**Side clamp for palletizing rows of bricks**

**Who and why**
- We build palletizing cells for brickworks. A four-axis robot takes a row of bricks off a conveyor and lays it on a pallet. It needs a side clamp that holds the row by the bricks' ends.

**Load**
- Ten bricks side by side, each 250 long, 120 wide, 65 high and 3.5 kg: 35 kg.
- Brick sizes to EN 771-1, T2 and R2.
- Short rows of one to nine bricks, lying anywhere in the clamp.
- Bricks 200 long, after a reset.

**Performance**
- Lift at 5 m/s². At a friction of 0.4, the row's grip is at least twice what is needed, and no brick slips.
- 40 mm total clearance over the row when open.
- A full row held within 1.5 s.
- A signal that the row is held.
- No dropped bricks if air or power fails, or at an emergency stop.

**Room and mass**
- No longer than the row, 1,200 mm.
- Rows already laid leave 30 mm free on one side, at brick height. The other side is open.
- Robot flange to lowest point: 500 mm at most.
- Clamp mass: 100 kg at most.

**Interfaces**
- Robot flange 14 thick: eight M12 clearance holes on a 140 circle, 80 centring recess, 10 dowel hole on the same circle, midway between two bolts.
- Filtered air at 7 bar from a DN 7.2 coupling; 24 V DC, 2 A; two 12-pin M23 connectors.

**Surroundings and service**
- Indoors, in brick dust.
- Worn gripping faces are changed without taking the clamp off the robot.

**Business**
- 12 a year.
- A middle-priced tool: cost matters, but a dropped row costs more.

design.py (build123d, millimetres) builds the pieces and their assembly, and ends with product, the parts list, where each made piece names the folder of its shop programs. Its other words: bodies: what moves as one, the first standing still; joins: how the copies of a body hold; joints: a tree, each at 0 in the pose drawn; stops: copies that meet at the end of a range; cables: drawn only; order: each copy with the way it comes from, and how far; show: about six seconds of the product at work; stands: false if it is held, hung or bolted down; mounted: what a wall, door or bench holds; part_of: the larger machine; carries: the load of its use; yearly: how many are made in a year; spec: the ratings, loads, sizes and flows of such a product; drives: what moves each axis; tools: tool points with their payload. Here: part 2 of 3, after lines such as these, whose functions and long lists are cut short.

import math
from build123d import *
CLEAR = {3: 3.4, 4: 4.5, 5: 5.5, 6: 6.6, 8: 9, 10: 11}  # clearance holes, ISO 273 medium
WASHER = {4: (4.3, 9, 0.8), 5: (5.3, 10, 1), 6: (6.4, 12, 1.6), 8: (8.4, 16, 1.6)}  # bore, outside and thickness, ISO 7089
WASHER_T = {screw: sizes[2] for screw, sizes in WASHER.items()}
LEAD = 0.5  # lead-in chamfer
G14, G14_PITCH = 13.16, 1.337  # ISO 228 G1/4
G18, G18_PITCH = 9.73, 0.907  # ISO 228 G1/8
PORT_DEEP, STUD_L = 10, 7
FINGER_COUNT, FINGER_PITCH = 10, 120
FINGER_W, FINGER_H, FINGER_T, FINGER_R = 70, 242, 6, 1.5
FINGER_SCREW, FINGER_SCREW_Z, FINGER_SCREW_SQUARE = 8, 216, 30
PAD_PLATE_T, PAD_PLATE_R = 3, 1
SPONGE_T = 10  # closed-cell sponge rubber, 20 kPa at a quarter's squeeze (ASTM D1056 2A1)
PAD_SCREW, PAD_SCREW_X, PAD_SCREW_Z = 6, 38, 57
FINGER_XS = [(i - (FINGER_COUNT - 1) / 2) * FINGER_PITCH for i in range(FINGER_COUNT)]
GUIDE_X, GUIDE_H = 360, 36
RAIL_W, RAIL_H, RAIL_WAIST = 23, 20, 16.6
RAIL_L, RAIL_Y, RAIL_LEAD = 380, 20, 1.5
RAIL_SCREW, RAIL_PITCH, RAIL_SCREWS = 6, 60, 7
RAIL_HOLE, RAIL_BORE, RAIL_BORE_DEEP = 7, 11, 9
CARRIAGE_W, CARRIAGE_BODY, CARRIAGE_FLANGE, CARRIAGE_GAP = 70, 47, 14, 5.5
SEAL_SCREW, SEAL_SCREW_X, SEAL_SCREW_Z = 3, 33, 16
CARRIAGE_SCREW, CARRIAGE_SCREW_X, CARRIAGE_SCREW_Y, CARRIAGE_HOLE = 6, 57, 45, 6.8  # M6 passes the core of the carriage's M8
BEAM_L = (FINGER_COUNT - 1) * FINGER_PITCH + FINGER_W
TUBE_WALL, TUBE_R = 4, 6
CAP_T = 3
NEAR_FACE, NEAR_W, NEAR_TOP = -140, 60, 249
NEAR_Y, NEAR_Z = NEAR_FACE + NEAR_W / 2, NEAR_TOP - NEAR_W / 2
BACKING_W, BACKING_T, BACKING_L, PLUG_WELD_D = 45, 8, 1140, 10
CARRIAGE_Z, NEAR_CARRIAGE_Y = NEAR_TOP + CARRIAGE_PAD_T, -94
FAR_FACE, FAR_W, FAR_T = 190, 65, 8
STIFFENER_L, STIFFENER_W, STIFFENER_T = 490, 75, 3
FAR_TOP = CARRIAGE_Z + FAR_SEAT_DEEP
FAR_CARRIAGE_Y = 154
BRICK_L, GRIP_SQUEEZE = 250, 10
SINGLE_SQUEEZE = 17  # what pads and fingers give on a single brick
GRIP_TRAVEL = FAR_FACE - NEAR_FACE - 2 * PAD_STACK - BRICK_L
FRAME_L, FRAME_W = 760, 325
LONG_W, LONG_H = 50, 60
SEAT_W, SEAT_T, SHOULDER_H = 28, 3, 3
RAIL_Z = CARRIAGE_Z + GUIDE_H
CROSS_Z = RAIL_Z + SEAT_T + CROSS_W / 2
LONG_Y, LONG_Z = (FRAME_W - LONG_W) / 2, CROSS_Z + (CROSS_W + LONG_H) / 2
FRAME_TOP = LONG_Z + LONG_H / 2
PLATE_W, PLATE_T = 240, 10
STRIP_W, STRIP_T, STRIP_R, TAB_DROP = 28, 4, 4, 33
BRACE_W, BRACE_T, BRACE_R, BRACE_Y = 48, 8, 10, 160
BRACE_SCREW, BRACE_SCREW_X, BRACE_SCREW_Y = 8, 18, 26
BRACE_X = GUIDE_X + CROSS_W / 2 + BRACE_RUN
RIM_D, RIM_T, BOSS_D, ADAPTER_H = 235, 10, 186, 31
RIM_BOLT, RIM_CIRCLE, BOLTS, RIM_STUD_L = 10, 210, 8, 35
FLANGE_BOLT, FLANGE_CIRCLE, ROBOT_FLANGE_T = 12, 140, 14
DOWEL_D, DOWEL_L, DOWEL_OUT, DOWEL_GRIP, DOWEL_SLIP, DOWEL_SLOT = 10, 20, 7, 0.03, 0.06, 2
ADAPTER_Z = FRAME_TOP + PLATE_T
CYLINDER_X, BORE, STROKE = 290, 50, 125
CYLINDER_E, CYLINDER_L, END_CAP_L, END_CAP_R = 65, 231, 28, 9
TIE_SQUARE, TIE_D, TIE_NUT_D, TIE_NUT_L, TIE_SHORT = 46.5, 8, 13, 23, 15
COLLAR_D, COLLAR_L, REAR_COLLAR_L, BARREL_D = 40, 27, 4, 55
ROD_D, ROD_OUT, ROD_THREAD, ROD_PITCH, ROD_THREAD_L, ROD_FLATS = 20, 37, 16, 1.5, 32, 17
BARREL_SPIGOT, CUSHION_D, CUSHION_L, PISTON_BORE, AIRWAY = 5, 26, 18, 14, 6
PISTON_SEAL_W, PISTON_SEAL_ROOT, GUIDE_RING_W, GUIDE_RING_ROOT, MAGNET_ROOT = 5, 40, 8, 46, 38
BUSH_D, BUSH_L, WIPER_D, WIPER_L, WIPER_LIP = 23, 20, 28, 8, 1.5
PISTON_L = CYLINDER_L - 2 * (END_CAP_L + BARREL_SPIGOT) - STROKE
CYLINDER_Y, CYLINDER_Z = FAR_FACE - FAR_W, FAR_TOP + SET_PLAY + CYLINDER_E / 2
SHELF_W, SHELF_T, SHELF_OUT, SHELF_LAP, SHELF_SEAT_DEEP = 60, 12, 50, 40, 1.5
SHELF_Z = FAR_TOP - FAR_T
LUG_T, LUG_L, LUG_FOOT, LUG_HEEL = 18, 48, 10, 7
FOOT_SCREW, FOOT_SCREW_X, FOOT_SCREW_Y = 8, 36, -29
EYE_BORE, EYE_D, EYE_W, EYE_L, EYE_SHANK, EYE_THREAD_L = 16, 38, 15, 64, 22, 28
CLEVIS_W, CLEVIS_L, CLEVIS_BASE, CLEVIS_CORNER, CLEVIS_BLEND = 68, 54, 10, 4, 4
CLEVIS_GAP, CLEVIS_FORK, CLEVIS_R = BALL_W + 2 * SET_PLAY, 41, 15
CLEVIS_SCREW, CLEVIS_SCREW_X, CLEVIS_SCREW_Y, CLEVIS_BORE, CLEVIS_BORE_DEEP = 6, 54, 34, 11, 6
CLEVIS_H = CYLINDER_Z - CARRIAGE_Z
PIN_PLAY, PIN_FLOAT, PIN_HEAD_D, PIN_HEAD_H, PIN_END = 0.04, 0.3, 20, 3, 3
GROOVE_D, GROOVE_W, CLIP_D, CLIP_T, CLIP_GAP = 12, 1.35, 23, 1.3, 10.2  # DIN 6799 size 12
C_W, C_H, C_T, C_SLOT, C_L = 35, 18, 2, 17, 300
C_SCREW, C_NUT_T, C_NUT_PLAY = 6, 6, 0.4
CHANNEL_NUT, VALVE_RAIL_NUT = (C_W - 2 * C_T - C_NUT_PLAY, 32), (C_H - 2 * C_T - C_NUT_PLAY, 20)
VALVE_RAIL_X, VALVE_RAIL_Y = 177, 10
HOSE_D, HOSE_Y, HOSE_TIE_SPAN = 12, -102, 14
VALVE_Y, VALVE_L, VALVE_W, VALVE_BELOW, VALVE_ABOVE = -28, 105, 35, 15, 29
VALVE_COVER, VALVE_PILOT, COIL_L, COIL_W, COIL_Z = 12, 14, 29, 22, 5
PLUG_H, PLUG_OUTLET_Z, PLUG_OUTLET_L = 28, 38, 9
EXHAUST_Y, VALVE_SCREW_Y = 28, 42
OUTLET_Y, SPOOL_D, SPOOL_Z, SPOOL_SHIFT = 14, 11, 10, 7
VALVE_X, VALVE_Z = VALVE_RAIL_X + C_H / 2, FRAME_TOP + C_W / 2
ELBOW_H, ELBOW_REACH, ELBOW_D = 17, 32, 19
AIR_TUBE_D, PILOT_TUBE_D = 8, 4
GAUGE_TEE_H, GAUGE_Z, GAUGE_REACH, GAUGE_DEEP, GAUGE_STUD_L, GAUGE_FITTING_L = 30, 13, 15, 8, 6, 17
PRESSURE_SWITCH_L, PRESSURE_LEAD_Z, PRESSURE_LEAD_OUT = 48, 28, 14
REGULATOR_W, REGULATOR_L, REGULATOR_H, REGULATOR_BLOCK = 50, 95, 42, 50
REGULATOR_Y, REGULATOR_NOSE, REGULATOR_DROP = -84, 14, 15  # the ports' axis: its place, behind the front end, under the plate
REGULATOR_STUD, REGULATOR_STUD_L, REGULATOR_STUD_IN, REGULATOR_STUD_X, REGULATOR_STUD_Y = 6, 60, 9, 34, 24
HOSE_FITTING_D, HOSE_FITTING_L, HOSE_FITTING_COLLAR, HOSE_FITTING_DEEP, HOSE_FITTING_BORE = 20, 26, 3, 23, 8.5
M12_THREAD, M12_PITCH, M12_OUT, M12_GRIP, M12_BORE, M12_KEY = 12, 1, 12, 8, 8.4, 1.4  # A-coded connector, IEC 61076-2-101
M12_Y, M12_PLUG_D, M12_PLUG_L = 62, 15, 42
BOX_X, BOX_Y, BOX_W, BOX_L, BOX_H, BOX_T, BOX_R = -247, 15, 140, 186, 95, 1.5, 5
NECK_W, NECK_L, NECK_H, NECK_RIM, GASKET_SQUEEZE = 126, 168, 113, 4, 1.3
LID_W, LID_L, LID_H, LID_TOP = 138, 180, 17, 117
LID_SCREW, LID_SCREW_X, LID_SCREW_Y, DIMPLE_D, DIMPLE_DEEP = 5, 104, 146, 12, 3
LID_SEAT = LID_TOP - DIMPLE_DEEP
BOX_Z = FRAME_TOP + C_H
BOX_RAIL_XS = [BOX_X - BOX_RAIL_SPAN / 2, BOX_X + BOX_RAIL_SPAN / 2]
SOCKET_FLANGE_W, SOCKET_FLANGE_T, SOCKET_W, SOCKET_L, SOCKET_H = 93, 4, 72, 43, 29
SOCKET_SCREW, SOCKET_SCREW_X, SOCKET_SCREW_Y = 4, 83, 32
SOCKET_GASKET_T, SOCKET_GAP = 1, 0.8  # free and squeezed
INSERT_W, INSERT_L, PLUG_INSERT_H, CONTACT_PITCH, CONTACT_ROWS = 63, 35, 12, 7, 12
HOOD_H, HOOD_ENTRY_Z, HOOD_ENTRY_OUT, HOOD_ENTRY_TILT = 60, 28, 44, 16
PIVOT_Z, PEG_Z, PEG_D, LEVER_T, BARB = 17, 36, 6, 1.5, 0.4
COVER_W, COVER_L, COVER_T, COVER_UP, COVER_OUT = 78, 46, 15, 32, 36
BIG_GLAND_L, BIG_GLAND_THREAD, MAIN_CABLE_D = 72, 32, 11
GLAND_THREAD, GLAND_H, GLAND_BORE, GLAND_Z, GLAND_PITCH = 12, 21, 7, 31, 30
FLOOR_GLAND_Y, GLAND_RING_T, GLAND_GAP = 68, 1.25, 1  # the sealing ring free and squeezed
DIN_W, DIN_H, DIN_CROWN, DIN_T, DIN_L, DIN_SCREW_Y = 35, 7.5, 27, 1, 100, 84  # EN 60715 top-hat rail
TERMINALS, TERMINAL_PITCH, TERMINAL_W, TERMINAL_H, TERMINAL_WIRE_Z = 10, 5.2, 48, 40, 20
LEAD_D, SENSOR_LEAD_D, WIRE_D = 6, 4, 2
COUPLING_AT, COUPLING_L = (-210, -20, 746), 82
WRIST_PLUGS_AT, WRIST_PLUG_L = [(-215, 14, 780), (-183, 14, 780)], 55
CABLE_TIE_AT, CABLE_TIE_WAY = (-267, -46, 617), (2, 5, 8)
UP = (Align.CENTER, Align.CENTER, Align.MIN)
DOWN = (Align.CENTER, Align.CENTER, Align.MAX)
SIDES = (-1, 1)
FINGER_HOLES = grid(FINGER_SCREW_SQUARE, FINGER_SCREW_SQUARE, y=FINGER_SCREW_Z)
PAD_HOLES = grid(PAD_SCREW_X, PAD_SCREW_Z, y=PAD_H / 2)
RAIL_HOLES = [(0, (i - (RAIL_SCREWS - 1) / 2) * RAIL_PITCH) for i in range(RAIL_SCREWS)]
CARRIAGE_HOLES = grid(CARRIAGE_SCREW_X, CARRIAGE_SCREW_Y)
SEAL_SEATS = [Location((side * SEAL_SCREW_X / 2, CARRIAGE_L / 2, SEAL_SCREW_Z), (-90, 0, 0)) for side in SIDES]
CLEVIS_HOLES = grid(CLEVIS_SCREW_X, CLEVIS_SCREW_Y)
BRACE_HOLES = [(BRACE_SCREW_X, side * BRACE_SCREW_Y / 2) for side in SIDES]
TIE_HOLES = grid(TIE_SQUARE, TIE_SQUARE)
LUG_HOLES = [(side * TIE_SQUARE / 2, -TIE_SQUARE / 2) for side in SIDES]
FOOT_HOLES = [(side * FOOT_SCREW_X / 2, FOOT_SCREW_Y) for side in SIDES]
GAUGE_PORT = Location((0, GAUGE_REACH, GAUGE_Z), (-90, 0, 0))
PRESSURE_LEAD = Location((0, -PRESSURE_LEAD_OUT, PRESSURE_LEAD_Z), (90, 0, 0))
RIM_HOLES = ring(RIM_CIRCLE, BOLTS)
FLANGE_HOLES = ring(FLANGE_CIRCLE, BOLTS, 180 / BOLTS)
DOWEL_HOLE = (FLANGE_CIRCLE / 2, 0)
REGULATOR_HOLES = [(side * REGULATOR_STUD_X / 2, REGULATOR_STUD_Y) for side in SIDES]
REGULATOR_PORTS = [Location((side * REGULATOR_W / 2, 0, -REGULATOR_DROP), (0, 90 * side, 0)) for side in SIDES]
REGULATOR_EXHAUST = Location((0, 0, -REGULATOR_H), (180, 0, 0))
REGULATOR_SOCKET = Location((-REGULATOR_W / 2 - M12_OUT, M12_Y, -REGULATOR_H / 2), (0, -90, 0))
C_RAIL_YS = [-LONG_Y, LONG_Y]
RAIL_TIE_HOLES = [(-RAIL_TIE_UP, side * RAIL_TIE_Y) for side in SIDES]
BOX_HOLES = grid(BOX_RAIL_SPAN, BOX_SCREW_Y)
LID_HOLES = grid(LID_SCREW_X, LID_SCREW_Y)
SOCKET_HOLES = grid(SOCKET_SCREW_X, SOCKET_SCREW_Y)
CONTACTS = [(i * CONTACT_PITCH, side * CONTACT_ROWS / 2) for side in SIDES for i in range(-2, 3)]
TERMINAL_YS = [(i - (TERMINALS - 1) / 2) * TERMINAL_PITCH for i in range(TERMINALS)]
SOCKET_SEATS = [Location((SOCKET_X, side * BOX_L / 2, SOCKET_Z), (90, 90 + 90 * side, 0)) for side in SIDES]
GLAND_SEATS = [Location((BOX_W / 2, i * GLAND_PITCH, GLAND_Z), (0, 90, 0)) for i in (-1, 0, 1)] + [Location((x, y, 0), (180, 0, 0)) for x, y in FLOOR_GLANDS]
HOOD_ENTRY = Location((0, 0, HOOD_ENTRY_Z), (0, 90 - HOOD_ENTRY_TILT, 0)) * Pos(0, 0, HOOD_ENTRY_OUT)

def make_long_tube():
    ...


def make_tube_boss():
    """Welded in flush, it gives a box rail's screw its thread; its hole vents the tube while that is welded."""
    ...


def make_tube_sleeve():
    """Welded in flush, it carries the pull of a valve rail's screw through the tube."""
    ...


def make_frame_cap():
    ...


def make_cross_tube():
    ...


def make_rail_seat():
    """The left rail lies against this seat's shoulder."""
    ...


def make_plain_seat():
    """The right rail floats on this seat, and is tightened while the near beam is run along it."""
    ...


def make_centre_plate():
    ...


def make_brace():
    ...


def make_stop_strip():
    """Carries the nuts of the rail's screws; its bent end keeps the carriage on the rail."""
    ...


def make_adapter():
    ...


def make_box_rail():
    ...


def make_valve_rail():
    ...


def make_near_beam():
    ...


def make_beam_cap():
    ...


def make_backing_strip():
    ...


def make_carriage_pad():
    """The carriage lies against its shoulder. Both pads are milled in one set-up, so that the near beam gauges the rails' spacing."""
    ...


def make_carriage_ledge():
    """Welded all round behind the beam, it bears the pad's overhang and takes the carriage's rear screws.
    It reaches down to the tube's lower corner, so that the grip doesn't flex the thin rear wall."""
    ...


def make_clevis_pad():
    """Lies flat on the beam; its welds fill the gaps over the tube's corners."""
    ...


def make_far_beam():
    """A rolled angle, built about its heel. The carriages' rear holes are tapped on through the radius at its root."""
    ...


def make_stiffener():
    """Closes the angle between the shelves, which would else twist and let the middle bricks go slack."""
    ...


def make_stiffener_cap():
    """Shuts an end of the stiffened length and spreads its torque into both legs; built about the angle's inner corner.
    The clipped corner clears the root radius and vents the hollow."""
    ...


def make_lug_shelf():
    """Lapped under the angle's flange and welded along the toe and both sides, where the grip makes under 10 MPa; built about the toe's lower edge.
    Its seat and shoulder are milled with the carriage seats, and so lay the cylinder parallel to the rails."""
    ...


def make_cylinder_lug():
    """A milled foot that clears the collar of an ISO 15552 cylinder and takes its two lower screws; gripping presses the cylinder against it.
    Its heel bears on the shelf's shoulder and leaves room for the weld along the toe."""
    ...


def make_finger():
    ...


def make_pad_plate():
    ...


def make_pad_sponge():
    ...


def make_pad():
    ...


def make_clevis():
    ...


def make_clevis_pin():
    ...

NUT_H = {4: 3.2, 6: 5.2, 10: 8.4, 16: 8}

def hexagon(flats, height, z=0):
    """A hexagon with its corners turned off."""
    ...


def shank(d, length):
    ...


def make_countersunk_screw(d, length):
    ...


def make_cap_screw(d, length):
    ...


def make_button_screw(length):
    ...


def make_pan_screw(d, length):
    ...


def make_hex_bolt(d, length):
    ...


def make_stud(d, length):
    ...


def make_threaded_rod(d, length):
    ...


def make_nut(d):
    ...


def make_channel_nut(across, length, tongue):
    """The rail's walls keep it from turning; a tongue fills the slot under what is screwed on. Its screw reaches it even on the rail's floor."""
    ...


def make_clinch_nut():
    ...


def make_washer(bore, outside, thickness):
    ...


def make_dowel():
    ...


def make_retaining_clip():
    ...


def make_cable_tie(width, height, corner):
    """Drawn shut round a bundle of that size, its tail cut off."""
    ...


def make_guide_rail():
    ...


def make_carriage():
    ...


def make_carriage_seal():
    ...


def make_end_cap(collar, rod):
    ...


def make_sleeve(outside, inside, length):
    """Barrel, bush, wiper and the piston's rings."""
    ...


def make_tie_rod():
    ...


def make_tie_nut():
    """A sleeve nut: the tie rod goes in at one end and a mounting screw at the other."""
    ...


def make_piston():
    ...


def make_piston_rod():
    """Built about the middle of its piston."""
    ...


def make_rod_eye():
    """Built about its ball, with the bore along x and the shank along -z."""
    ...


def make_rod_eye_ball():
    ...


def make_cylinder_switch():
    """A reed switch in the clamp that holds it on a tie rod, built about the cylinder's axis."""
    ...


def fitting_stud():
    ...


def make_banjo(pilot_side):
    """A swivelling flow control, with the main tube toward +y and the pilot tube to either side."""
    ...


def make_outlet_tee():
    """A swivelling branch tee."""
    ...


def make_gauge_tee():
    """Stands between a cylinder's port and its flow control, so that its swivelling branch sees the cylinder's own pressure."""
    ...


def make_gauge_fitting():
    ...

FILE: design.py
def make_pressure_switch():
    """A differential switch: the high side comes in by the thread, the low side by a tube at the far end."""
    with BuildPart() as switch:
        Cylinder(9.5, PRESSURE_SWITCH_L, align=UP)
        chamfer(switch.edges().sort_by(Axis.Z)[-1], 3)
        add(hexagon(20, 8))
        add(shank(G18, GAUGE_STUD_L))
        with Locations((0, 0, PRESSURE_SWITCH_L)):
            Hole(PILOT_TUBE_D / 2 + 0.1, 12)
        with Locations(PRESSURE_LEAD):
            Cylinder(4.5, PRESSURE_LEAD_OUT, align=DOWN)
            Hole(SENSOR_LEAD_D / 2 + 0.2, 8)
        Hole(1.5, 8)
    return switch.part


def collar_sleeve(play):
    """The part of a release collar that is captive in its fitting."""
    with BuildPart() as sleeve:
        Cylinder(HOSE_D / 2 + 1 + play, 7, align=DOWN)
        with Locations((0, 0, -6)):
            Cylinder(HOSE_D / 2 + 2 + play, 2 + 2 * play)
    return sleeve.part


def make_supply_elbow():
    with BuildPart() as elbow:
        Cylinder(8, ELBOW_H + 8, align=UP)
        fillet(elbow.edges().sort_by(Axis.Z)[-1], 4)
        add(fitting_stud())
        with Locations(Location((0, 0, ELBOW_H), (0, 90, 0))):
            Cylinder(7, ELBOW_REACH, align=UP)
        with Locations(Location((ELBOW_REACH, 0, ELBOW_H), (0, 90, 0))):
            Cylinder(ELBOW_D / 2, ELBOW_REACH - 11, align=DOWN)
            CounterBoreHole(4, HOSE_D / 2 + 0.1, 20, ELBOW_REACH)
            add(collar_sleeve(0.02), mode=Mode.SUBTRACT)
        Hole(4.2, ELBOW_H + 4)
    return elbow.part


def make_release_collar():
    with BuildPart() as collar:
        Cylinder(ELBOW_D / 2, 3, align=UP)
        chamfer(collar.edges().filter_by(GeomType.CIRCLE), LEAD)
        add(collar_sleeve(0))
        Hole(HOSE_D / 2 + 0.1)
    return collar.part


def make_silencer():
    with BuildPart() as silencer:
        Cylinder(7, 9, align=UP)
        fillet(silencer.edges().sort_by(Axis.Z)[-1], 2.5)
        add(fitting_stud())
        Hole(4, 7)
    return silencer.part


def make_air_coupling():
    """The hose goes in at z = 0; the sleeve at the far end locks onto the robot's outlet."""
    with BuildPart() as coupling:
        Cylinder(8, COUPLING_L, align=UP)
        add(hexagon(20, 14))
        add(hexagon(24, 13, 20))
        with Locations((0, 0, 38)):
            Cylinder(12, 30, align=UP)
        with Locations((0, 0, 48), (0, 0, 58)):
            Torus(12.5, 1.5, mode=Mode.SUBTRACT)
        Cylinder(ELBOW_D / 2, 3, align=DOWN)  # the release collar
        with Locations(Location((0, 0, -3), (180, 0, 0))):
            CounterBoreHole(4, HOSE_D / 2 + 0.1, 21)
    return coupling.part


def make_regulator():
    """Hangs from z = 0, with the inlet toward -x and the outlet toward +x; the cap behind the block holds its pilots and sensor."""
    with BuildPart() as regulator:
        with BuildSketch(Plane.XZ.offset(REGULATOR_NOSE)), Locations((0, -REGULATOR_H / 2)):
            RectangleRounded(REGULATOR_W, REGULATOR_H, 1)
        extrude(amount=-REGULATOR_BLOCK)
        with BuildSketch(Plane.XZ.offset(REGULATOR_NOSE)), Locations((0, -REGULATOR_H / 2)):
            RectangleRounded(REGULATOR_W, REGULATOR_H - 2, 4)
        extrude(amount=-REGULATOR_L)
        with Locations(*REGULATOR_PORTS):
            CounterBoreHole(HOSE_FITTING_BORE / 2, G14 / 2, PORT_DEEP, REGULATOR_W / 2)
        with Locations(REGULATOR_EXHAUST):  # its supply seat stands open and its relief seat shut
            Hole(G14 / 2, PORT_DEEP)
        with Locations(*REGULATOR_HOLES):
            CounterSinkHole(CLEAR[REGULATOR_STUD] / 2, CLEAR[REGULATOR_STUD] / 2 + LEAD, counter_sink_angle=90)
        with Locations(REGULATOR_SOCKET):
            Cylinder(M12_THREAD / 2, M12_OUT, align=DOWN)
            Hole(M12_BORE / 2, M12_GRIP)
            with Locations((M12_BORE / 2, 0)):
                Box(M12_KEY, M12_KEY, M12_GRIP, align=DOWN)  # the key
    return regulator.part


def make_regulator_plug():
    """Built on the mouth of the regulator's socket; the lead leaves toward +z."""
    with BuildPart() as plug:
        with Locations((0, 0, -M12_GRIP)):
            Cylinder(M12_PLUG_D / 2, M12_PLUG_L, align=UP)
        chamfer(plug.edges().sort_by(Axis.Z)[-1], 2)
        Cylinder(M12_THREAD / 2, M12_GRIP, align=DOWN, mode=Mode.SUBTRACT)
        with Locations((0, 0, M12_PLUG_L - M12_GRIP)):
            Hole(LEAD_D / 2 + 0.3, 12)
    return plug.part


def make_hose_fitting():
    with BuildPart() as fitting:
        Cylinder(HOSE_FITTING_D / 2 - 0.1, HOSE_FITTING_L - HOSE_FITTING_COLLAR, align=UP)
        Cylinder(HOSE_D / 2 + 2, HOSE_FITTING_L, align=UP)  # the release collar
        add(hexagon(HOSE_FITTING_D, 5.5))
        add(shank(G14, STUD_L))
        with Locations((0, 0, HOSE_FITTING_L)):
            CounterBoreHole(HOSE_FITTING_BORE / 2, HOSE_D / 2 + 0.1, HOSE_FITTING_DEEP)
    return fitting.part


def make_valve_body():
    """Its mounting face is x = 0, with the screws at z = 0; supply and exhausts are on top."""
    with BuildPart() as valve:
        with Locations((VALVE_W / 2, 0, VALVE_ABOVE)):
            Box(VALVE_W, VALVE_L, VALVE_ABOVE + VALVE_BELOW, align=DOWN)
        fillet(valve.edges().filter_by(Axis.Y), 1)
        with Locations(*[(VALVE_W / 2, i * EXHAUST_Y, VALVE_ABOVE) for i in (-1, 0, 1)]):
            CounterBoreHole(4, G14 / 2, PORT_DEEP, VALVE_ABOVE - SPOOL_Z)
        with Locations(*[Location((VALVE_W / 2, side * OUTLET_Y, -VALVE_BELOW), (180, 0, 0)) for side in SIDES]):
            CounterBoreHole(4, G14 / 2, PORT_DEEP, VALVE_BELOW + SPOOL_Z)
        with Locations((VALVE_W / 2, 0, SPOOL_Z)):
            Cylinder(SPOOL_D / 2, VALVE_L, rotation=(90, 0, 0), mode=Mode.SUBTRACT)
        with Locations(*[Location((VALVE_W, side * VALVE_SCREW_Y, 0), (0, 90, 0)) for side in SIDES]):
            Hole(CLEAR[C_SCREW] / 2)
    return valve.part


def make_valve_spool():
    """Shifted to one end it joins the supply to one outlet, and the other outlet to its exhaust."""
    with BuildPart() as spool:
        Cylinder(2, VALVE_L - 2 * SPOOL_SHIFT)
        with Locations(*[(0, 0, side * z) for side in SIDES for z in (OUTLET_Y, EXHAUST_Y + OUTLET_Y)]):
            Cylinder(SPOOL_D / 2 - 0.02, 3)
    return spool.part


def make_valve_coil():
    """End cover, pilot and coil, built on the valve's end face and pointing to +y."""
    start = VALVE_COVER + VALVE_PILOT
    with BuildPart() as coil:
        with Locations((0, VALVE_COVER / 2, VALVE_ABOVE - 1)):
            Box(VALVE_W - 1, VALVE_COVER, VALVE_ABOVE + VALVE_BELOW - 2, align=DOWN)
        with Locations((0, start + COIL_L / 2, COIL_Z)):
            Box(COIL_W, COIL_L, COIL_L)
        fillet(coil.edges().filter_by(Axis.Y), 1.5)
        with Locations((0, VALVE_COVER + VALVE_PILOT / 2, COIL_Z)):
            Box(COIL_W - 2, VALVE_PILOT, COIL_L - 4)
            Cylinder(2.5, COIL_L / 2, align=UP)  # the button that shifts the valve by hand
        with Locations(Location((0, start + COIL_L, COIL_Z), (-90, 0, 0))):
            Cylinder(7, 3, align=UP)
            Cylinder(3, 5, align=UP)
        with Locations(Location((0, VALVE_COVER, COIL_Z), (-90, 0, 0))), GridLocations(27, 20, 2, 2):
            Cylinder(2.7, 2, align=UP)
    return coil.part


def make_coil_plug():
    start = VALVE_COVER + VALVE_PILOT
    with BuildPart() as plug:
        with Locations((0, start + COIL_L / 2, COIL_Z + COIL_L / 2)):
            Box(COIL_W - 2, COIL_L - 1, PLUG_H, align=UP)
        chamfer(plug.edges().filter_by(Axis.Z), 1)
        with Locations(Location((0, start + COIL_L + PLUG_OUTLET_L, PLUG_OUTLET_Z), (-90, 0, 0))):
            Cylinder(7.5, PLUG_OUTLET_L + 1, align=DOWN)
            Hole(LEAD_D / 2 + 0.3, 2 * PLUG_OUTLET_L)
        with Locations((0, start + COIL_L / 2, COIL_Z + COIL_L / 2 + PLUG_H)):
            Hole(2.5, 1.5)
    return plug.part


# ---------------------------------------------------------------- bought: electrics


def make_box():
    with BuildPart() as box:
        for width, length, height in ((BOX_W, BOX_L, BOX_H), (NECK_W, NECK_L, NECK_H)):
            with BuildSketch():
                RectangleRounded(width, length, BOX_R)
            extrude(amount=height)
        for width, length, height in ((BOX_W, BOX_L, BOX_H - 2 * BOX_T), (NECK_W, NECK_L, NECK_H)):
            with BuildSketch(Plane.XY.offset(BOX_T)):
                RectangleRounded(width - 2 * BOX_T, length - 2 * BOX_T, BOX_R - BOX_T)
            extrude(amount=height, mode=Mode.SUBTRACT)
        with BuildSketch(Plane.XY.offset(NECK_H)):  # the folded rim that the gasket bears on
            RectangleRounded(NECK_W, NECK_L, BOX_R)
            RectangleRounded(NECK_W - 2 * NECK_RIM, NECK_L - 2 * NECK_RIM, BOX_R - NECK_RIM, mode=Mode.SUBTRACT)
        extrude(amount=-2 * BOX_T)
        with Locations(*[(x, y, NECK_H - 2) for x, y in LID_HOLES]):
            Box(NECK_W - LID_SCREW_X - 2 * BOX_T + 0.4, NECK_L - LID_SCREW_Y - 2 * BOX_T + 0.4, 4, align=DOWN)
        with Locations(*[(x, y, LID_SEAT - BOX_T) for x, y in LID_HOLES]):
            Cylinder(5, 3, align=DOWN)
            Hole(LID_SCREW / 2, 12)
        with Locations(*BOX_HOLES):
            Hole(CLEAR[C_SCREW] / 2, 2 * BOX_T)
        with Locations(*[(0, side * DIN_SCREW_Y / 2) for side in SIDES]):
            Hole(CLEAR[SOCKET_SCREW] / 2, 2 * BOX_T)
        with Locations(*GLAND_SEATS):
            Hole(GLAND_THREAD / 2 + 0.1, 2 * BOX_T)
        with Locations(*SOCKET_SEATS):
            Box(INSERT_W, INSERT_L, 4 * BOX_T, mode=Mode.SUBTRACT)
            with Locations(*SOCKET_HOLES):
                Hole(CLEAR[SOCKET_SCREW] / 2, 2 * BOX_T)
    return box.part


def make_lid():
    with BuildPart() as lid:
        with BuildSketch():
            RectangleRounded(LID_W, LID_L, BOX_R)
        extrude(amount=-LID_H)
        fillet(lid.faces().sort_by(Axis.Z)[-1].edges(), 2 * BOX_T)
        with BuildSketch(Plane.XY.offset(-BOX_T)):
            RectangleRounded(LID_W - 2 * BOX_T, LID_L - 2 * BOX_T, BOX_R - BOX_T)
        extrude(amount=-LID_H, mode=Mode.SUBTRACT)
        with Locations(*LID_HOLES):  # the screws' heads lie in pressed dimples
            Cylinder(DIMPLE_D / 2 + 0.8, DIMPLE_DEEP + BOX_T, align=DOWN)
            CounterBoreHole(CLEAR[LID_SCREW] / 2, DIMPLE_D / 2, DIMPLE_DEEP)
            Cone(DIMPLE_D / 2, DIMPLE_D / 2 + 1, 1, align=DOWN, mode=Mode.SUBTRACT)
    return lid.part


def make_lid_gasket():
    with BuildPart() as gasket:
        with BuildSketch(Plane.XY.offset(-BOX_T)):
            RectangleRounded(NECK_W + 4, NECK_L + 4, BOX_R + 2)
            RectangleRounded(NECK_W - 7, NECK_L - 7, BOX_R - 3, mode=Mode.SUBTRACT)
        extrude(amount=NECK_H + BOX_T - LID_TOP - GASKET_SQUEEZE)
    return gasket.part


def make_terminal_rail():
    with BuildPart() as rail:
        with BuildSketch(Plane.XZ):
            Rectangle(DIN_CROWN, DIN_H, align=(Align.CENTER, Align.MIN))
            with Locations((0, DIN_H)):
                Rectangle(DIN_W, DIN_T, align=(Align.CENTER, Align.MAX))
                Rectangle(DIN_CROWN - 2 * DIN_T, DIN_H - DIN_T, align=(Align.CENTER, Align.MAX), mode=Mode.SUBTRACT)
        extrude(amount=DIN_L / 2, both=True)
        with Locations(*[(0, side * DIN_SCREW_Y / 2) for side in SIDES]):
            Hole(CLEAR[SOCKET_SCREW] / 2)
    return rail.part


def make_terminal_row():
    """Feed-through terminals between two end clamps, built on the top of their rail."""
    half, row = TERMINAL_W / 2, TERMINALS * TERMINAL_PITCH
    with BuildPart() as terminals:
        with BuildSketch(Plane.XZ):
            Polygon((-half, -4), (half, -4), (half, 28), (14, TERMINAL_H), (-14, TERMINAL_H), (-half, 28), align=None)
        extrude(amount=row / 2, both=True)
        with Locations((0, 0, -4)):
            Box(TERMINAL_W - 4, row + 16, 30, align=UP)
        Box(DIN_W, DIN_L, DIN_T, align=DOWN, mode=Mode.SUBTRACT)
        Box(DIN_W - 2 * BARB, DIN_L, DIN_H, align=DOWN, mode=Mode.SUBTRACT)
        with Locations(*[Location((side * half, y, TERMINAL_WIRE_Z), (0, 90 * side, 0)) for side in SIDES for y in TERMINAL_YS]):
            Hole(WIRE_D + 0.1, 10)  # takes two cores side by side
        with Locations(*[(side * 9, y, TERMINAL_H) for side in SIDES for y in TERMINAL_YS]):
            Hole(1.9, 8)
    return terminals.part

def make_socket_housing():
    """A size 10B bulkhead housing, built on the box's wall; the cover's hinge is toward +y."""
    with BuildPart() as housing:
        for width, height in ((SOCKET_FLANGE_W, SOCKET_FLANGE_T), (SOCKET_W, SOCKET_H)):
            with BuildSketch():
                RectangleRounded(width, SOCKET_L, 4)
            extrude(amount=height)
        Box(INSERT_W, INSERT_L, SOCKET_H, align=UP, mode=Mode.SUBTRACT)
        with Locations((0, SOCKET_L / 2 + 4, PIVOT_Z)):
            Box(24, 8, 14)
            with Locations(*[Location((side * 6, 4, 0), (-90, 0, 0)) for side in SIDES]):
                Cylinder(3, 2, align=UP)
        with Locations(*[Location((side * SOCKET_W / 2, 0, PIVOT_Z), (0, 90 * side, 0)) for side in SIDES]):
            Cylinder(PEG_D / 2, 3, align=UP)
        with Locations(*SOCKET_HOLES):
            Hole(CLEAR[SOCKET_SCREW] / 2)
    return housing.part


def make_socket_gasket():
    """Lies under the housing's flange and hugs its screws."""
    with BuildPart() as gasket:
        with BuildSketch():
            RectangleRounded(SOCKET_FLANGE_W, SOCKET_L, 4)
            Rectangle(INSERT_W, INSERT_L, mode=Mode.SUBTRACT)
        extrude(amount=-SOCKET_GASKET_T)
        with Locations(*SOCKET_HOLES):
            Hole(SOCKET_SCREW / 2 + 0.05)
    return gasket.part


def make_socket_cover():
    """The housing's dust cover, swung up over the hood."""
    with BuildPart() as cover:
        with Locations((0, COVER_UP + COVER_T / 2, COVER_OUT)):
            Box(COVER_W, COVER_T, COVER_L, align=UP)
        fillet(cover.edges().filter_by(Axis.Y), 6)
        fillet(cover.faces().sort_by(Axis.Y)[-1].edges(), 5)
        with Locations((0, COVER_UP + 1, COVER_OUT - 1)):
            Box(COVER_W + 1, 2, COVER_L + 2, align=UP)
        with Locations((0, COVER_UP, COVER_OUT + 3)):
            Box(COVER_W - 8, 2 * (COVER_T - 4), COVER_L - 6, align=UP, mode=Mode.SUBTRACT)
        with Locations(*[Location((side * COVER_W / 2, COVER_UP + 6, COVER_OUT + COVER_L / 2), (0, 90 * side, 0)) for side in SIDES]):
            Cylinder(PEG_D / 2, 4, align=UP)
        with BuildSketch(Plane.YZ.offset(12), Plane.YZ.offset(-16)):
            Polygon((SOCKET_L / 2 + 1, PIVOT_Z - 3), (SOCKET_L / 2 + 8, PIVOT_Z - 3), (COVER_UP + 8, COVER_OUT + 1), (COVER_UP + 1, COVER_OUT + 1), align=None)
        extrude(amount=4)
    return cover.part


def make_socket_lever():
    """Clips over the pegs of housing and hood, and so locks them together."""
    bail = (-SOCKET_L / 2 - 5, PEG_Z + 4)
    with BuildPart() as lever:
        with BuildSketch(Plane.YZ.offset(SOCKET_W / 2), Plane.YZ.offset(-SOCKET_W / 2 - LEVER_T)):
            with Locations((0, (PIVOT_Z + PEG_Z) / 2)):
                SlotCenterToCenter(PEG_Z - PIVOT_Z, 16, rotation=90)
            Polygon((0, PIVOT_Z - 7), (0, PEG_Z + 7), (bail[0] - 3, bail[1] + 3), (bail[0] - 3, bail[1] - 4), align=None)
            with Locations((0, PIVOT_Z), (0, PEG_Z)):
                Circle(PEG_D / 2, mode=Mode.SUBTRACT)
                Rectangle(10, PEG_D - 2 * BARB, align=(Align.MIN, Align.CENTER), mode=Mode.SUBTRACT)
        extrude(amount=LEVER_T)
        with Locations((0, *bail)):
            Box(SOCKET_W + 1, 5, 5)
    return lever.part


def make_contact_insert(height):
    with BuildPart() as insert:
        Box(INSERT_W, INSERT_L, height, align=UP)
        with Locations(Plane.XY.reverse()), Locations(*CONTACTS):
            Hole(1.6, 8)
    return insert.part


def make_hood():
    """A side-entry hood, built on its mouth."""
    with BuildPart() as hood:
        with BuildSketch():
            RectangleRounded(SOCKET_W, SOCKET_L, 4)
        extrude(amount=HOOD_H)
        fillet(hood.faces().sort_by(Axis.Z)[-1].edges(), 3)
        with Locations(HOOD_ENTRY):
            Cylinder(SOCKET_L / 2 - 1, 20, align=DOWN)
        Box(INSERT_W, INSERT_L, HOOD_H - 3, align=UP, mode=Mode.SUBTRACT)
        with Locations(HOOD_ENTRY):
            Cylinder(BIG_GLAND_THREAD / 2, 20, align=DOWN, mode=Mode.SUBTRACT)
        with Locations(*[Location((side * SOCKET_W / 2, 0, PEG_Z - SOCKET_H), (0, 90 * side, 0)) for side in SIDES]):
            Cylinder(PEG_D / 2, 3, align=UP)
    return hood.part


def make_hood_gland():
    with BuildPart() as gland:
        Cylinder(17, BIG_GLAND_L, align=UP)
        fillet(gland.edges().sort_by(Axis.Z)[-1], 8)
        add(shank(BIG_GLAND_THREAD, 6))
        add(hexagon(41, 10))
        with Locations((0, 0, 10)):
            Cylinder(20, 26, align=UP)
        add(hexagon(40, 8, 28))
        add(hexagon(36, 24, 42))
        Hole(MAIN_CABLE_D / 2 + 0.5)
    return gland.part


def make_gland():
    with BuildPart() as gland:
        Cylinder(6.5, GLAND_H, align=UP)
        fillet(gland.edges().sort_by(Axis.Z)[-1], 2)
        add(shank(GLAND_THREAD, 8))
        add(hexagon(15, 5))
        add(hexagon(15, 10, 8))
        Hole(GLAND_BORE / 2)
    return gland.part


def make_gland_nut():
    with BuildPart() as nut:
        add(hexagon(17, 5, -5))
        Hole(GLAND_THREAD / 2)
    return nut.part


def make_wrist_plug():
    """The cable goes in at z = 0."""
    with BuildPart() as plug:
        Cylinder(11, WRIST_PLUG_L, align=UP)
        chamfer(plug.edges().sort_by(Axis.Z)[0], 3)
        add(hexagon(23, 8, 6))
        with Locations((0, 0, WRIST_PLUG_L)):
            Cylinder(13, 16, align=DOWN)
            Hole(9, 10)
            with Locations((9, 0)):
                Box(3, 2, 10, align=DOWN)  # the key
        Hole(MAIN_CABLE_D / 2 + 0.3, 20)
    return plug.part


# ---------------------------------------------------------------- places

FINGER_PLACES = [Location((x, NEAR_FACE, 0), (90, 0, 0)) for x in FINGER_XS] + [Location((x, FAR_FACE, 0), (90, 180, 0)) for x in FINGER_XS]
RAIL_PLACES = [Location((side * GUIDE_X, RAIL_Y, RAIL_Z), (0, 180, 0)) for side in SIDES]
STRIP_PLACES = [Pos(side * GUIDE_X, RAIL_Y, RAIL_Z + SEAT_T + TUBE_WALL) for side in SIDES]
STIFFENER_PLACE = Location((0, FAR_FACE - FAR_T, FAR_TOP - FAR_T), (135, 0, 0)) * Pos(0, 0, STIFFENER_W / 2)
STIFFENER_CAP_PLACES = [Location((end * (STIFFENER_L - CAP_T) / 2 - CAP_T / 2, FAR_FACE - FAR_T, FAR_TOP - FAR_T), (0, 90, -90)) for end in SIDES]
CARRIAGE_PLACES = [Location((side * GUIDE_X, y, RAIL_Z), (0, 180, 0)) for y in (NEAR_CARRIAGE_Y, FAR_CARRIAGE_Y) for side in SIDES]
BRACE_PLACES = [Location((side * BRACE_X, BRACE_Y, FAR_TOP), (0, 0, 90 - 90 * side)) for side in SIDES]
CLEVIS_PLACES = [Location((side * CYLINDER_X, NEAR_Y, CARRIAGE_Z), (0, 0, 90 + 90 * side)) for side in SIDES]
PIN_PLACES = [place * Location((CLEVIS_FORK / 2, 0, CLEVIS_H), (0, -90, 0)) for place in CLEVIS_PLACES]
CYLINDER_AXES = [Location((side * CYLINDER_X, CYLINDER_Y, CYLINDER_Z), (90, 0, 0)) for side in SIDES]
CYLINDER_PLACES = [axis * Rot(0, 0, 90 + 90 * side) for axis, side in zip(CYLINDER_AXES, SIDES)]  # ports and needles inboard
SHELF_PLACES = [Pos(side * CYLINDER_X, CYLINDER_Y, SHELF_Z) for side in SIDES]
REAR_CAP_PLACE = Location((0, 0, -CYLINDER_L), (180, 0, 0))
PISTON_AT = -END_CAP_L - BARREL_SPIGOT - PISTON_L / 2
PISTON_PLACES = [place * Pos(0, 0, PISTON_AT) for place in CYLINDER_PLACES]
EYE_PLACES = [Location((side * CYLINDER_X, NEAR_Y, CYLINDER_Z), (90, 0, 0)) for side in SIDES]
SWITCH_PLACES = [CYLINDER_PLACES[0] * Location((0, 0, PISTON_AT - back), (0, turn, 0)) for back, turn in ((0, 0), (GRIP_TRAVEL + (GRIP_SQUEEZE + SINGLE_SQUEEZE) / 2, 180))]
PORT_X = CYLINDER_X - CYLINDER_E / 2
FRONT_PORTS, REAR_PORTS = ([Location(Plane((side * PORT_X, CYLINDER_Y + back, CYLINDER_Z), x_dir=(0, 0, -side), z_dir=(-side, 0, 0))) for side in SIDES] for back in (END_CAP_L / 2, CYLINDER_L - END_CAP_L / 2))
GAUGE_TEE_PLACES = [FRONT_PORTS[0] * Rot(0, 0, 180), REAR_PORTS[0]]  # on the left cylinder, their branches facing each other
PRESSURE_SWITCH_PLACE, GAUGE_FITTING_PLACE = (place * GAUGE_PORT for place in GAUGE_TEE_PLACES)
CHECK_VALVE_PLACES, THROTTLE_PLACES = ([left * Pos(0, 0, GAUGE_TEE_H), right] for left, right in (FRONT_PORTS, REAR_PORTS))
ADAPTER_PLACE = Pos(0, 0, ADAPTER_Z)
VALVE_RAIL_PLACE = Location((VALVE_RAIL_X - C_H / 2, VALVE_RAIL_Y, VALVE_Z), (0, 90, 0))
VALVE_PLACE = Pos(VALVE_X, VALVE_Y, VALVE_Z)
COIL_PLACES = [VALVE_PLACE * Location((VALVE_W / 2, side * VALVE_L / 2, 0), (0, 0, 90 - 90 * side)) for side in SIDES]
ELBOW_PLACE = VALVE_PLACE * Pos(VALVE_W / 2, 0, VALVE_ABOVE)
ELBOW_MOUTH = ELBOW_PLACE * Location((ELBOW_REACH, 0, ELBOW_H), (0, 90, 0))
TEE_PLACES = [VALVE_PLACE * Location((VALVE_W / 2, side * OUTLET_Y, -VALVE_BELOW), (180, 0, 0)) for side in SIDES]
REGULATOR_PLACE = Pos(0, REGULATOR_Y, FRAME_TOP)
HOSE_FITTING_PLACES = [REGULATOR_PLACE * port for port in REGULATOR_PORTS]
BOX_PLACE = Pos(BOX_X, BOX_Y, BOX_Z)
SOCKET_PLACES = [BOX_PLACE * seat * Pos(0, 0, SOCKET_GAP) for seat in SOCKET_SEATS]
HOOD_PLACES = [place * Location((0, 0, SOCKET_H), (0, 0, 90 + 90 * side)) for place, side in zip(SOCKET_PLACES, SIDES)]  # both entries to the right
GLAND_PLACES = [BOX_PLACE * seat * Pos(0, 0, GLAND_GAP) for seat in GLAND_SEATS]
TERMINAL_PLACE = BOX_PLACE * Pos(0, 0, BOX_T + DIN_H)
COUPLING_PLACE = Location(COUPLING_AT, (0, 90, 0))
CABLE_TIE_PLACE = Location(Plane(CABLE_TIE_AT, x_dir=(CABLE_TIE_WAY[2], 0, -CABLE_TIE_WAY[0]), z_dir=CABLE_TIE_WAY))
RAIL_TIE_PLACES = [Location((VALVE_RAIL_X - (LEAD_D + 1) / 2, VALVE_RAIL_Y + y, VALVE_Z + (C_W + C_SLOT) / 4), (90, 0, 0)) for _, y in RAIL_TIE_HOLES]

if __name__ == "__main__":
    long_tube, frame_cap, cross_tube, rail_seat = make_long_tube(), make_frame_cap(), make_cross_tube(), make_rail_seat()
    centre_plate, brace, stop_strip, adapter = make_centre_plate(), make_brace(), make_stop_strip(), make_adapter()
    near_beam, beam_cap, backing_strip, carriage_pad = make_near_beam(), make_beam_cap(), make_backing_strip(), make_carriage_pad()
    far_beam, cylinder_lug, clevis, clevis_pin = make_far_beam(), make_cylinder_lug(), make_clevis(), make_clevis_pin()
    finger, pad_plate, pad, box_rail, valve_rail = make_finger(), make_pad_plate(), make_pad(), make_box_rail(), make_valve_rail()
    tube_boss, tube_sleeve, plain_seat, stiffener = make_tube_boss(), make_tube_sleeve(), make_plain_seat(), make_stiffener()
    carriage_ledge, clevis_pad, lug_shelf, pad_sponge = make_carriage_ledge(), make_clevis_pad(), make_lug_shelf(), make_pad_sponge()
    stiffener_cap = make_stiffener_cap()
    guide_rail, carriage, carriage_seal = make_guide_rail(), make_carriage(), make_carriage_seal()
    front_cap, rear_cap, tie_rod, tie_nut = make_end_cap(COLLAR_L, True), make_end_cap(REAR_COLLAR_L, False), make_tie_rod(), make_tie_nut()
    barrel, piston, piston_rod = make_sleeve(BARREL_D, BORE, CYLINDER_L - 2 * END_CAP_L), make_piston(), make_piston_rod()
    rod_bush, rod_wiper = make_sleeve(BUSH_D, ROD_D + 0.06, BUSH_L), make_sleeve(WIPER_D, ROD_D + 0.02, WIPER_L)
    piston_seal = make_sleeve(BORE - 0.02, PISTON_SEAL_ROOT, PISTON_SEAL_W)
    guide_ring, magnet = make_sleeve(BORE - 0.08, GUIDE_RING_ROOT, GUIDE_RING_W), make_sleeve(GUIDE_RING_ROOT, MAGNET_ROOT, GUIDE_RING_W)
    rod_eye, rod_eye_ball, cylinder_switch, retaining_clip = make_rod_eye(), make_rod_eye_ball(), make_cylinder_switch(), make_retaining_clip()
    check_valve, throttle, outlet_tee, gauge_tee, gauge_fitting = make_banjo(-1), make_banjo(1), make_outlet_tee(), make_gauge_tee(), make_gauge_fitting()
    valve_body, valve_spool, valve_coil, coil_plug = make_valve_body(), make_valve_spool(), make_valve_coil(), make_coil_plug()
    supply_elbow, elbow_collar, silencer, pressure_switch = make_supply_elbow(), make_release_collar(), make_silencer(), make_pressure_switch()
    air_coupling, wrist_plug = make_air_coupling(), make_wrist_plug()
    box, lid, lid_gasket, terminal_rail, terminal_row = make_box(), make_lid(), make_lid_gasket(), make_terminal_rail(), make_terminal_row()
    socket_housing, socket_cover, socket_lever, hood = make_socket_housing(), make_socket_cover(), make_socket_lever(), make_hood()
    socket_insert, plug_insert = make_contact_insert(SOCKET_H), make_contact_insert(PLUG_INSERT_H)
    hood_gland, gland, gland_nut, channel_nut, dowel = make_hood_gland(), make_gland(), make_gland_nut(), make_channel_nut(*CHANNEL_NUT, True), make_dowel()
    hose_tie = make_cable_tie(HOSE_D + C_T, HOSE_D + 0.4, 0.2)
    rail_tie = make_cable_tie(C_H + LEAD_D + 1, (C_W - C_SLOT) / 2, 0.1)
    cable_tie = make_cable_tie(2 * MAIN_CABLE_D + 2, MAIN_CABLE_D + 1, MAIN_CABLE_D / 2)
    finger_screw, pad_screw, brace_screw = make_countersunk_screw(FINGER_SCREW, 20), make_countersunk_screw(PAD_SCREW, 10), make_countersunk_screw(BRACE_SCREW, 16)
    rail_screw, carriage_screw, clevis_screw = make_cap_screw(RAIL_SCREW, 30), make_cap_screw(CARRIAGE_SCREW, 25), make_cap_screw(CLEVIS_SCREW, 12)
    cylinder_screw, foot_screw, valve_screw, valve_rail_screw = make_cap_screw(TIE_D, 30), make_cap_screw(FOOT_SCREW, 20), make_cap_screw(C_SCREW, 50), make_cap_screw(C_SCREW, 70)
    rim_bolt, rim_stud, rim_nut, flange_bolt = make_hex_bolt(RIM_BOLT, 20), make_stud(RIM_BOLT, RIM_STUD_L), make_nut(RIM_BOLT), make_hex_bolt(FLANGE_BOLT, 35)
    button_screw, lid_screw, socket_screw, terminal_rail_screw = make_button_screw(12), make_pan_screw(LID_SCREW, 10), make_cap_screw(SOCKET_SCREW, 12), make_pan_screw(SOCKET_SCREW, 8)
    rod_nut, valve_rail_nut, small_nut, seal_screw = make_nut(ROD_THREAD), make_channel_nut(*VALVE_RAIL_NUT, False), make_nut(SOCKET_SCREW), make_pan_screw(SEAL_SCREW, 10)
    far_finger_screw, clinch_nut, socket_gasket = make_countersunk_screw(FINGER_SCREW, 16), make_clinch_nut(), make_socket_gasket()
    cylinder_washer, floor_washer, lid_washer, small_washer = (make_washer(*WASHER[screw]) for screw in (TIE_D, C_SCREW, LID_SCREW, SOCKET_SCREW))
    gland_ring, box_screw = make_washer(GLAND_THREAD, 16, GLAND_RING_T), make_button_screw(16)
    regulator, regulator_plug, hose_fitting = make_regulator(), make_regulator_plug(), make_hose_fitting()
    regulator_stud, regulator_nut = make_threaded_rod(REGULATOR_STUD, REGULATOR_STUD_L), make_nut(REGULATOR_STUD)

    assembly = Compound(children=[
        *[Location((0, side * LONG_Y, LONG_Z)) * long_tube for side in SIDES],  # Long tube
        *[Location((end * (FRAME_L / 2 - CAP_T), side * LONG_Y, LONG_Z), (0, 90 * end, 0)) * frame_cap for side in SIDES for end in SIDES],  # Frame cap
        *[Location((x, y, FRAME_TOP)) * tube_boss for y in C_RAIL_YS for x in BOX_RAIL_XS],  # Tube boss
        *[Location((VALVE_RAIL_X, VALVE_RAIL_Y + y, LONG_Z)) * tube_sleeve for y in C_RAIL_YS],  # Tube sleeve
        *[Location((side * GUIDE_X, RAIL_Y, CROSS_Z)) * cross_tube for side in SIDES],  # Cross tube
        RAIL_PLACES[0] * Pos(0, 0, -SEAT_T) * rail_seat,  # Rail seat-1
        RAIL_PLACES[1] * Pos(0, 0, -SEAT_T) * plain_seat,  # Plain seat-1
        Location((0, 0, FRAME_TOP)) * centre_plate,  # Centre plate-1
        *[place * brace for place in BRACE_PLACES],  # Brace
        *[place * stop_strip for place in STRIP_PLACES],  # Stop strip
        *[place * Pos(x, y, STRIP_T) * clinch_nut for place in STRIP_PLACES for x, y in RAIL_HOLES],  # Clinch nut
        *[place * guide_rail for place in RAIL_PLACES],  # Guide rail
        *[place * Pos(x, y, RAIL_H - RAIL_BORE_DEEP) * rail_screw for place in RAIL_PLACES for x, y in RAIL_HOLES],  # Rail screw
        *[place * carriage for place in CARRIAGE_PLACES],  # Carriage
        *[place * Rot(0, 0, turn) * carriage_seal for place in CARRIAGE_PLACES for turn in (0, 180)],  # Carriage seal
        *[place * Rot(0, 0, turn) * seat * seal_screw for place in CARRIAGE_PLACES for turn in (0, 180) for seat in SEAL_SEATS],  # Seal screw
        *[place * Location((x, y, GUIDE_H - CARRIAGE_FLANGE), (180, 0, 0)) * carriage_screw for place in CARRIAGE_PLACES for x, y in CARRIAGE_HOLES],  # Carriage screw
        Location((0, NEAR_Y, NEAR_Z)) * near_beam,  # Near beam-1
        Location((0, NEAR_FACE + TUBE_WALL + BACKING_T, FINGER_SCREW_Z), (90, 0, 0)) * backing_strip,  # Backing strip-1
        *[Location((end * (BEAM_L / 2 - CAP_T), NEAR_Y, NEAR_Z), (0, 90 * end, 0)) * beam_cap for end in SIDES],  # Beam cap
        *[Location((side * GUIDE_X, NEAR_CARRIAGE_Y, NEAR_TOP), (0, 0, 90 - 90 * side)) * carriage_pad for side in SIDES],  # Carriage pad
        *[Location((side * GUIDE_X, NEAR_FACE + NEAR_W, NEAR_TOP)) * carriage_ledge for side in SIDES],  # Carriage ledge
        *[Location((side * CYLINDER_X, NEAR_Y, NEAR_TOP)) * clevis_pad for side in SIDES],  # Clevis pad
        Location((0, FAR_FACE, FAR_TOP)) * far_beam,  # Far beam-1
        STIFFENER_PLACE * stiffener,  # Stiffener-1
        *[place * stiffener_cap for place in STIFFENER_CAP_PLACES],  # Stiffener cap
        *[place * lug_shelf for place in SHELF_PLACES],  # Lug shelf
        *[place * Pos(0, 0, -SHELF_SEAT_DEEP) * cylinder_lug for place in SHELF_PLACES],  # Cylinder lug
        *[place * Location((x, y, -SHELF_T), (180, 0, 0)) * foot_screw for place in SHELF_PLACES for x, y in FOOT_HOLES],  # Foot screw
        *[place * Pos(x, y, BRACE_T) * brace_screw for place in BRACE_PLACES for x, y in BRACE_HOLES],  # Brace screw
        *[place * finger for place in FINGER_PLACES],  # Finger
        *[place * Rot(0, 180, 0) * pad_plate for place in FINGER_PLACES],  # Pad plate
        *[place * Location((0, 0, -PAD_PLATE_T), (0, 180, 0)) * pad_sponge for place in FINGER_PLACES],  # Pad sponge
        *[place * Location((0, 0, -PAD_PLATE_T - SPONGE_T), (0, 180, 0)) * pad for place in FINGER_PLACES],  # Pad
        *[place * Pos(x, y, FINGER_T) * finger_screw for place in FINGER_PLACES[:FINGER_COUNT] for x, y in FINGER_HOLES],  # Finger screw
        *[place * Pos(x, y, FINGER_T) * far_finger_screw for place in FINGER_PLACES[FINGER_COUNT:] for x, y in FINGER_HOLES],  # Far finger screw
        *[place * Pos(x, y, FINGER_T) * pad_screw for place in FINGER_PLACES for x, y in PAD_HOLES],  # Pad screw
        *[place * clevis for place in CLEVIS_PLACES],  # Clevis
        *[place * Pos(x, y, CLEVIS_BASE - CLEVIS_BORE_DEEP) * clevis_screw for place in CLEVIS_PLACES for x, y in CLEVIS_HOLES],  # Clevis screw
        *[place * clevis_pin for place in PIN_PLACES],  # Clevis pin
        *[place * Location((0, 0, CLEVIS_FORK + PIN_FLOAT + GROOVE_W - CLIP_T), (0, 0, 180)) * retaining_clip for place in PIN_PLACES],  # Retaining clip
        *[place * front_cap for place in CYLINDER_PLACES],  # Cylinder front cap
        *[place * REAR_CAP_PLACE * rear_cap for place in CYLINDER_PLACES],  # Cylinder rear cap
        *[place * Pos(0, 0, -CYLINDER_L / 2) * barrel for place in CYLINDER_PLACES],  # Cylinder barrel
        *[place * Pos(x, y, -CYLINDER_L / 2) * tie_rod for place in CYLINDER_PLACES for x, y in TIE_HOLES],  # Tie rod
        *[place * end * Pos(x, y, -TIE_NUT_L - 1) * tie_nut for place in CYLINDER_PLACES for end in (Pos(), REAR_CAP_PLACE) for x, y in TIE_HOLES],  # Tie nut
        *[place * Pos(0, 0, COLLAR_L - WIPER_LIP - WIPER_L - BUSH_L / 2) * rod_bush for place in CYLINDER_PLACES],  # Rod bush

        *[place * Pos(0, 0, COLLAR_L - WIPER_LIP - WIPER_L / 2) * rod_wiper for place in CYLINDER_PLACES],  # Rod wiper
        *[place * piston_rod for place in PISTON_PLACES],  # Piston rod
        *[place * piston for place in PISTON_PLACES],  # Piston
        *[place * Pos(0, 0, side * PISTON_L / 3) * piston_seal for place in PISTON_PLACES for side in SIDES],  # Piston seal
        *[place * guide_ring for place in PISTON_PLACES],  # Guide ring
        *[place * magnet for place in PISTON_PLACES],  # Piston magnet
        *[axis * Pos(x, y, LUG_T) * cylinder_washer for axis in CYLINDER_AXES for x, y in LUG_HOLES],  # Cylinder washer
        *[axis * Pos(x, y, LUG_T + WASHER_T[TIE_D]) * cylinder_screw for axis in CYLINDER_AXES for x, y in LUG_HOLES],  # Cylinder screw
        *[place * Pos(0, 0, -EYE_L - NUT_H[ROD_THREAD]) * rod_nut for place in EYE_PLACES],  # Rod nut
        *[place * rod_eye for place in EYE_PLACES],  # Rod eye
        *[place * Rot(0, 90, 0) * rod_eye_ball for place in EYE_PLACES],  # Rod eye ball
        *[place * cylinder_switch for place in SWITCH_PLACES],  # Cylinder switch
        *[place * gauge_tee for place in GAUGE_TEE_PLACES],  # Gauge tee
        PRESSURE_SWITCH_PLACE * pressure_switch,  # Pressure switch-1
        GAUGE_FITTING_PLACE * gauge_fitting,  # Gauge fitting-1
        *[place * check_valve for place in CHECK_VALVE_PLACES],  # Check valve
        *[place * throttle for place in THROTTLE_PLACES],  # Throttle
        ADAPTER_PLACE * adapter,  # Adapter-1
        *[ADAPTER_PLACE * Pos(*DOWEL_HOLE, z) * dowel for z in (-DOWEL_OUT, ADAPTER_H + DOWEL_OUT - DOWEL_L)],  # Dowel
        *[ADAPTER_PLACE * Pos(x, y, RIM_T) * rim_bolt for x, y in RIM_HOLES if abs(x) > 1],  # Rim bolt
        *[ADAPTER_PLACE * Pos(x, y, RIM_STUD_L - PLATE_T) * rim_stud for x, y in RIM_HOLES if abs(x) < 1],  # Rim stud
        *[ADAPTER_PLACE * Pos(x, y, RIM_T) * rim_nut for x, y in RIM_HOLES if abs(x) < 1],  # Rim nut
        *[ADAPTER_PLACE * Pos(x, y, ADAPTER_H + ROBOT_FLANGE_T) * flange_bolt for x, y in FLANGE_HOLES],  # Flange bolt
        VALVE_RAIL_PLACE * valve_rail,  # Valve rail-1
        *[Location((VALVE_RAIL_X, VALVE_RAIL_Y + y, FRAME_TOP - LONG_H), (180, 0, 0)) * valve_rail_screw for y in C_RAIL_YS],  # Valve rail screw
        *[Location((VALVE_RAIL_X, VALVE_RAIL_Y + y, FRAME_TOP + C_T + C_NUT_T)) * valve_rail_nut for y in C_RAIL_YS],  # Valve rail nut
        *[VALVE_PLACE * Location((-C_T, side * VALVE_SCREW_Y, 0), (0, 90, 0)) * channel_nut for side in SIDES],  # Channel nut
        VALVE_PLACE * valve_body,  # Valve body-1
        VALVE_PLACE * Location((VALVE_W / 2, SPOOL_SHIFT, SPOOL_Z), (90, 0, 0)) * valve_spool,  # Valve spool-1
        *[place * valve_coil for place in COIL_PLACES],  # Valve coil
        *[place * coil_plug for place in COIL_PLACES],  # Coil plug
        *[VALVE_PLACE * Location((VALVE_W, side * VALVE_SCREW_Y, 0), (0, 90, 0)) * valve_screw for side in SIDES],  # Valve screw
        ELBOW_PLACE * supply_elbow,  # Supply elbow-1
        ELBOW_MOUTH * elbow_collar,  # Elbow collar-1
        *[ELBOW_PLACE * Pos(0, side * EXHAUST_Y, 0) * silencer for side in SIDES],  # Silencer
        *[place * outlet_tee for place in TEE_PLACES],  # Outlet tee
        REGULATOR_PLACE * regulator,  # Pressure regulator-1
        *[place * hose_fitting for place in HOSE_FITTING_PLACES],  # Hose fitting
        REGULATOR_PLACE * REGULATOR_EXHAUST * silencer,  # Silencer-3
        REGULATOR_PLACE * REGULATOR_SOCKET * regulator_plug,  # Regulator plug-1
        *[REGULATOR_PLACE * Location((x, y, REGULATOR_STUD_IN - REGULATOR_STUD_L), (180, 0, 0)) * regulator_stud for x, y in REGULATOR_HOLES],  # Regulator stud
        *[REGULATOR_PLACE * Location((x, y, -REGULATOR_H), (180, 0, 0)) * regulator_nut for x, y in REGULATOR_HOLES],  # Regulator nut
        COUPLING_PLACE * air_coupling,  # Air coupling-1
        *[Location((x, 0, FRAME_TOP)) * box_rail for x in BOX_RAIL_XS],  # Box rail
        *[Location((x, y, FRAME_TOP + C_T)) * button_screw for x in BOX_RAIL_XS for y in C_RAIL_YS],  # Button screw
        *[BOX_PLACE * Pos(x, y, BOX_T + WASHER_T[C_SCREW]) * box_screw for x, y in BOX_HOLES],  # Box screw
        *[BOX_PLACE * Pos(x, y, BOX_T) * floor_washer for x, y in BOX_HOLES],  # Floor washer
        *[BOX_PLACE * Pos(x, y, -C_T) * channel_nut for x, y in BOX_HOLES],  # Channel nut
        BOX_PLACE * box,  # Junction box-1
        BOX_PLACE * Pos(0, 0, LID_TOP) * lid,  # Box lid-1
        BOX_PLACE * Pos(0, 0, LID_TOP) * lid_gasket,  # Lid gasket-1
        *[BOX_PLACE * Pos(x, y, LID_SEAT) * lid_washer for x, y in LID_HOLES],  # Lid washer
        *[BOX_PLACE * Pos(x, y, LID_SEAT + WASHER_T[LID_SCREW]) * lid_screw for x, y in LID_HOLES],  # Lid screw
        BOX_PLACE * Pos(0, 0, BOX_T) * terminal_rail,  # Terminal rail-1
        TERMINAL_PLACE * terminal_row,  # Terminal row-1
        *[BOX_PLACE * Pos(0, side * DIN_SCREW_Y / 2, BOX_T + DIN_T) * terminal_rail_screw for side in SIDES],  # Terminal rail screw
        *[BOX_PLACE * Location((0, side * DIN_SCREW_Y / 2, 0), (180, 0, 0)) * small_washer for side in SIDES],  # Small washer
        *[BOX_PLACE * Location((0, side * DIN_SCREW_Y / 2, -WASHER_T[SOCKET_SCREW]), (180, 0, 0)) * small_nut for side in SIDES],  # Small nut
        *[place * socket_housing for place in SOCKET_PLACES],  # Socket housing
        *[place * socket_gasket for place in SOCKET_PLACES],  # Socket gasket
        *[place * socket_cover for place in SOCKET_PLACES],  # Socket cover
        *[place * socket_lever for place in SOCKET_PLACES],  # Socket lever
        *[place * socket_insert for place in SOCKET_PLACES],  # Socket insert
        *[place * Pos(x, y, SOCKET_FLANGE_T) * socket_screw for place in SOCKET_PLACES for x, y in SOCKET_HOLES],  # Socket screw
        *[place * Location((x, y, -SOCKET_GAP - BOX_T), (180, 0, 0)) * small_nut for place in SOCKET_PLACES for x, y in SOCKET_HOLES],  # Small nut
        *[place * hood for place in HOOD_PLACES],  # Hood
        *[place * Location((0, 0, PLUG_INSERT_H), (180, 0, 0)) * plug_insert for place in HOOD_PLACES],  # Plug insert
        *[place * HOOD_ENTRY * hood_gland for place in HOOD_PLACES],  # Hood gland
        *[place * gland for place in GLAND_PLACES],  # Gland
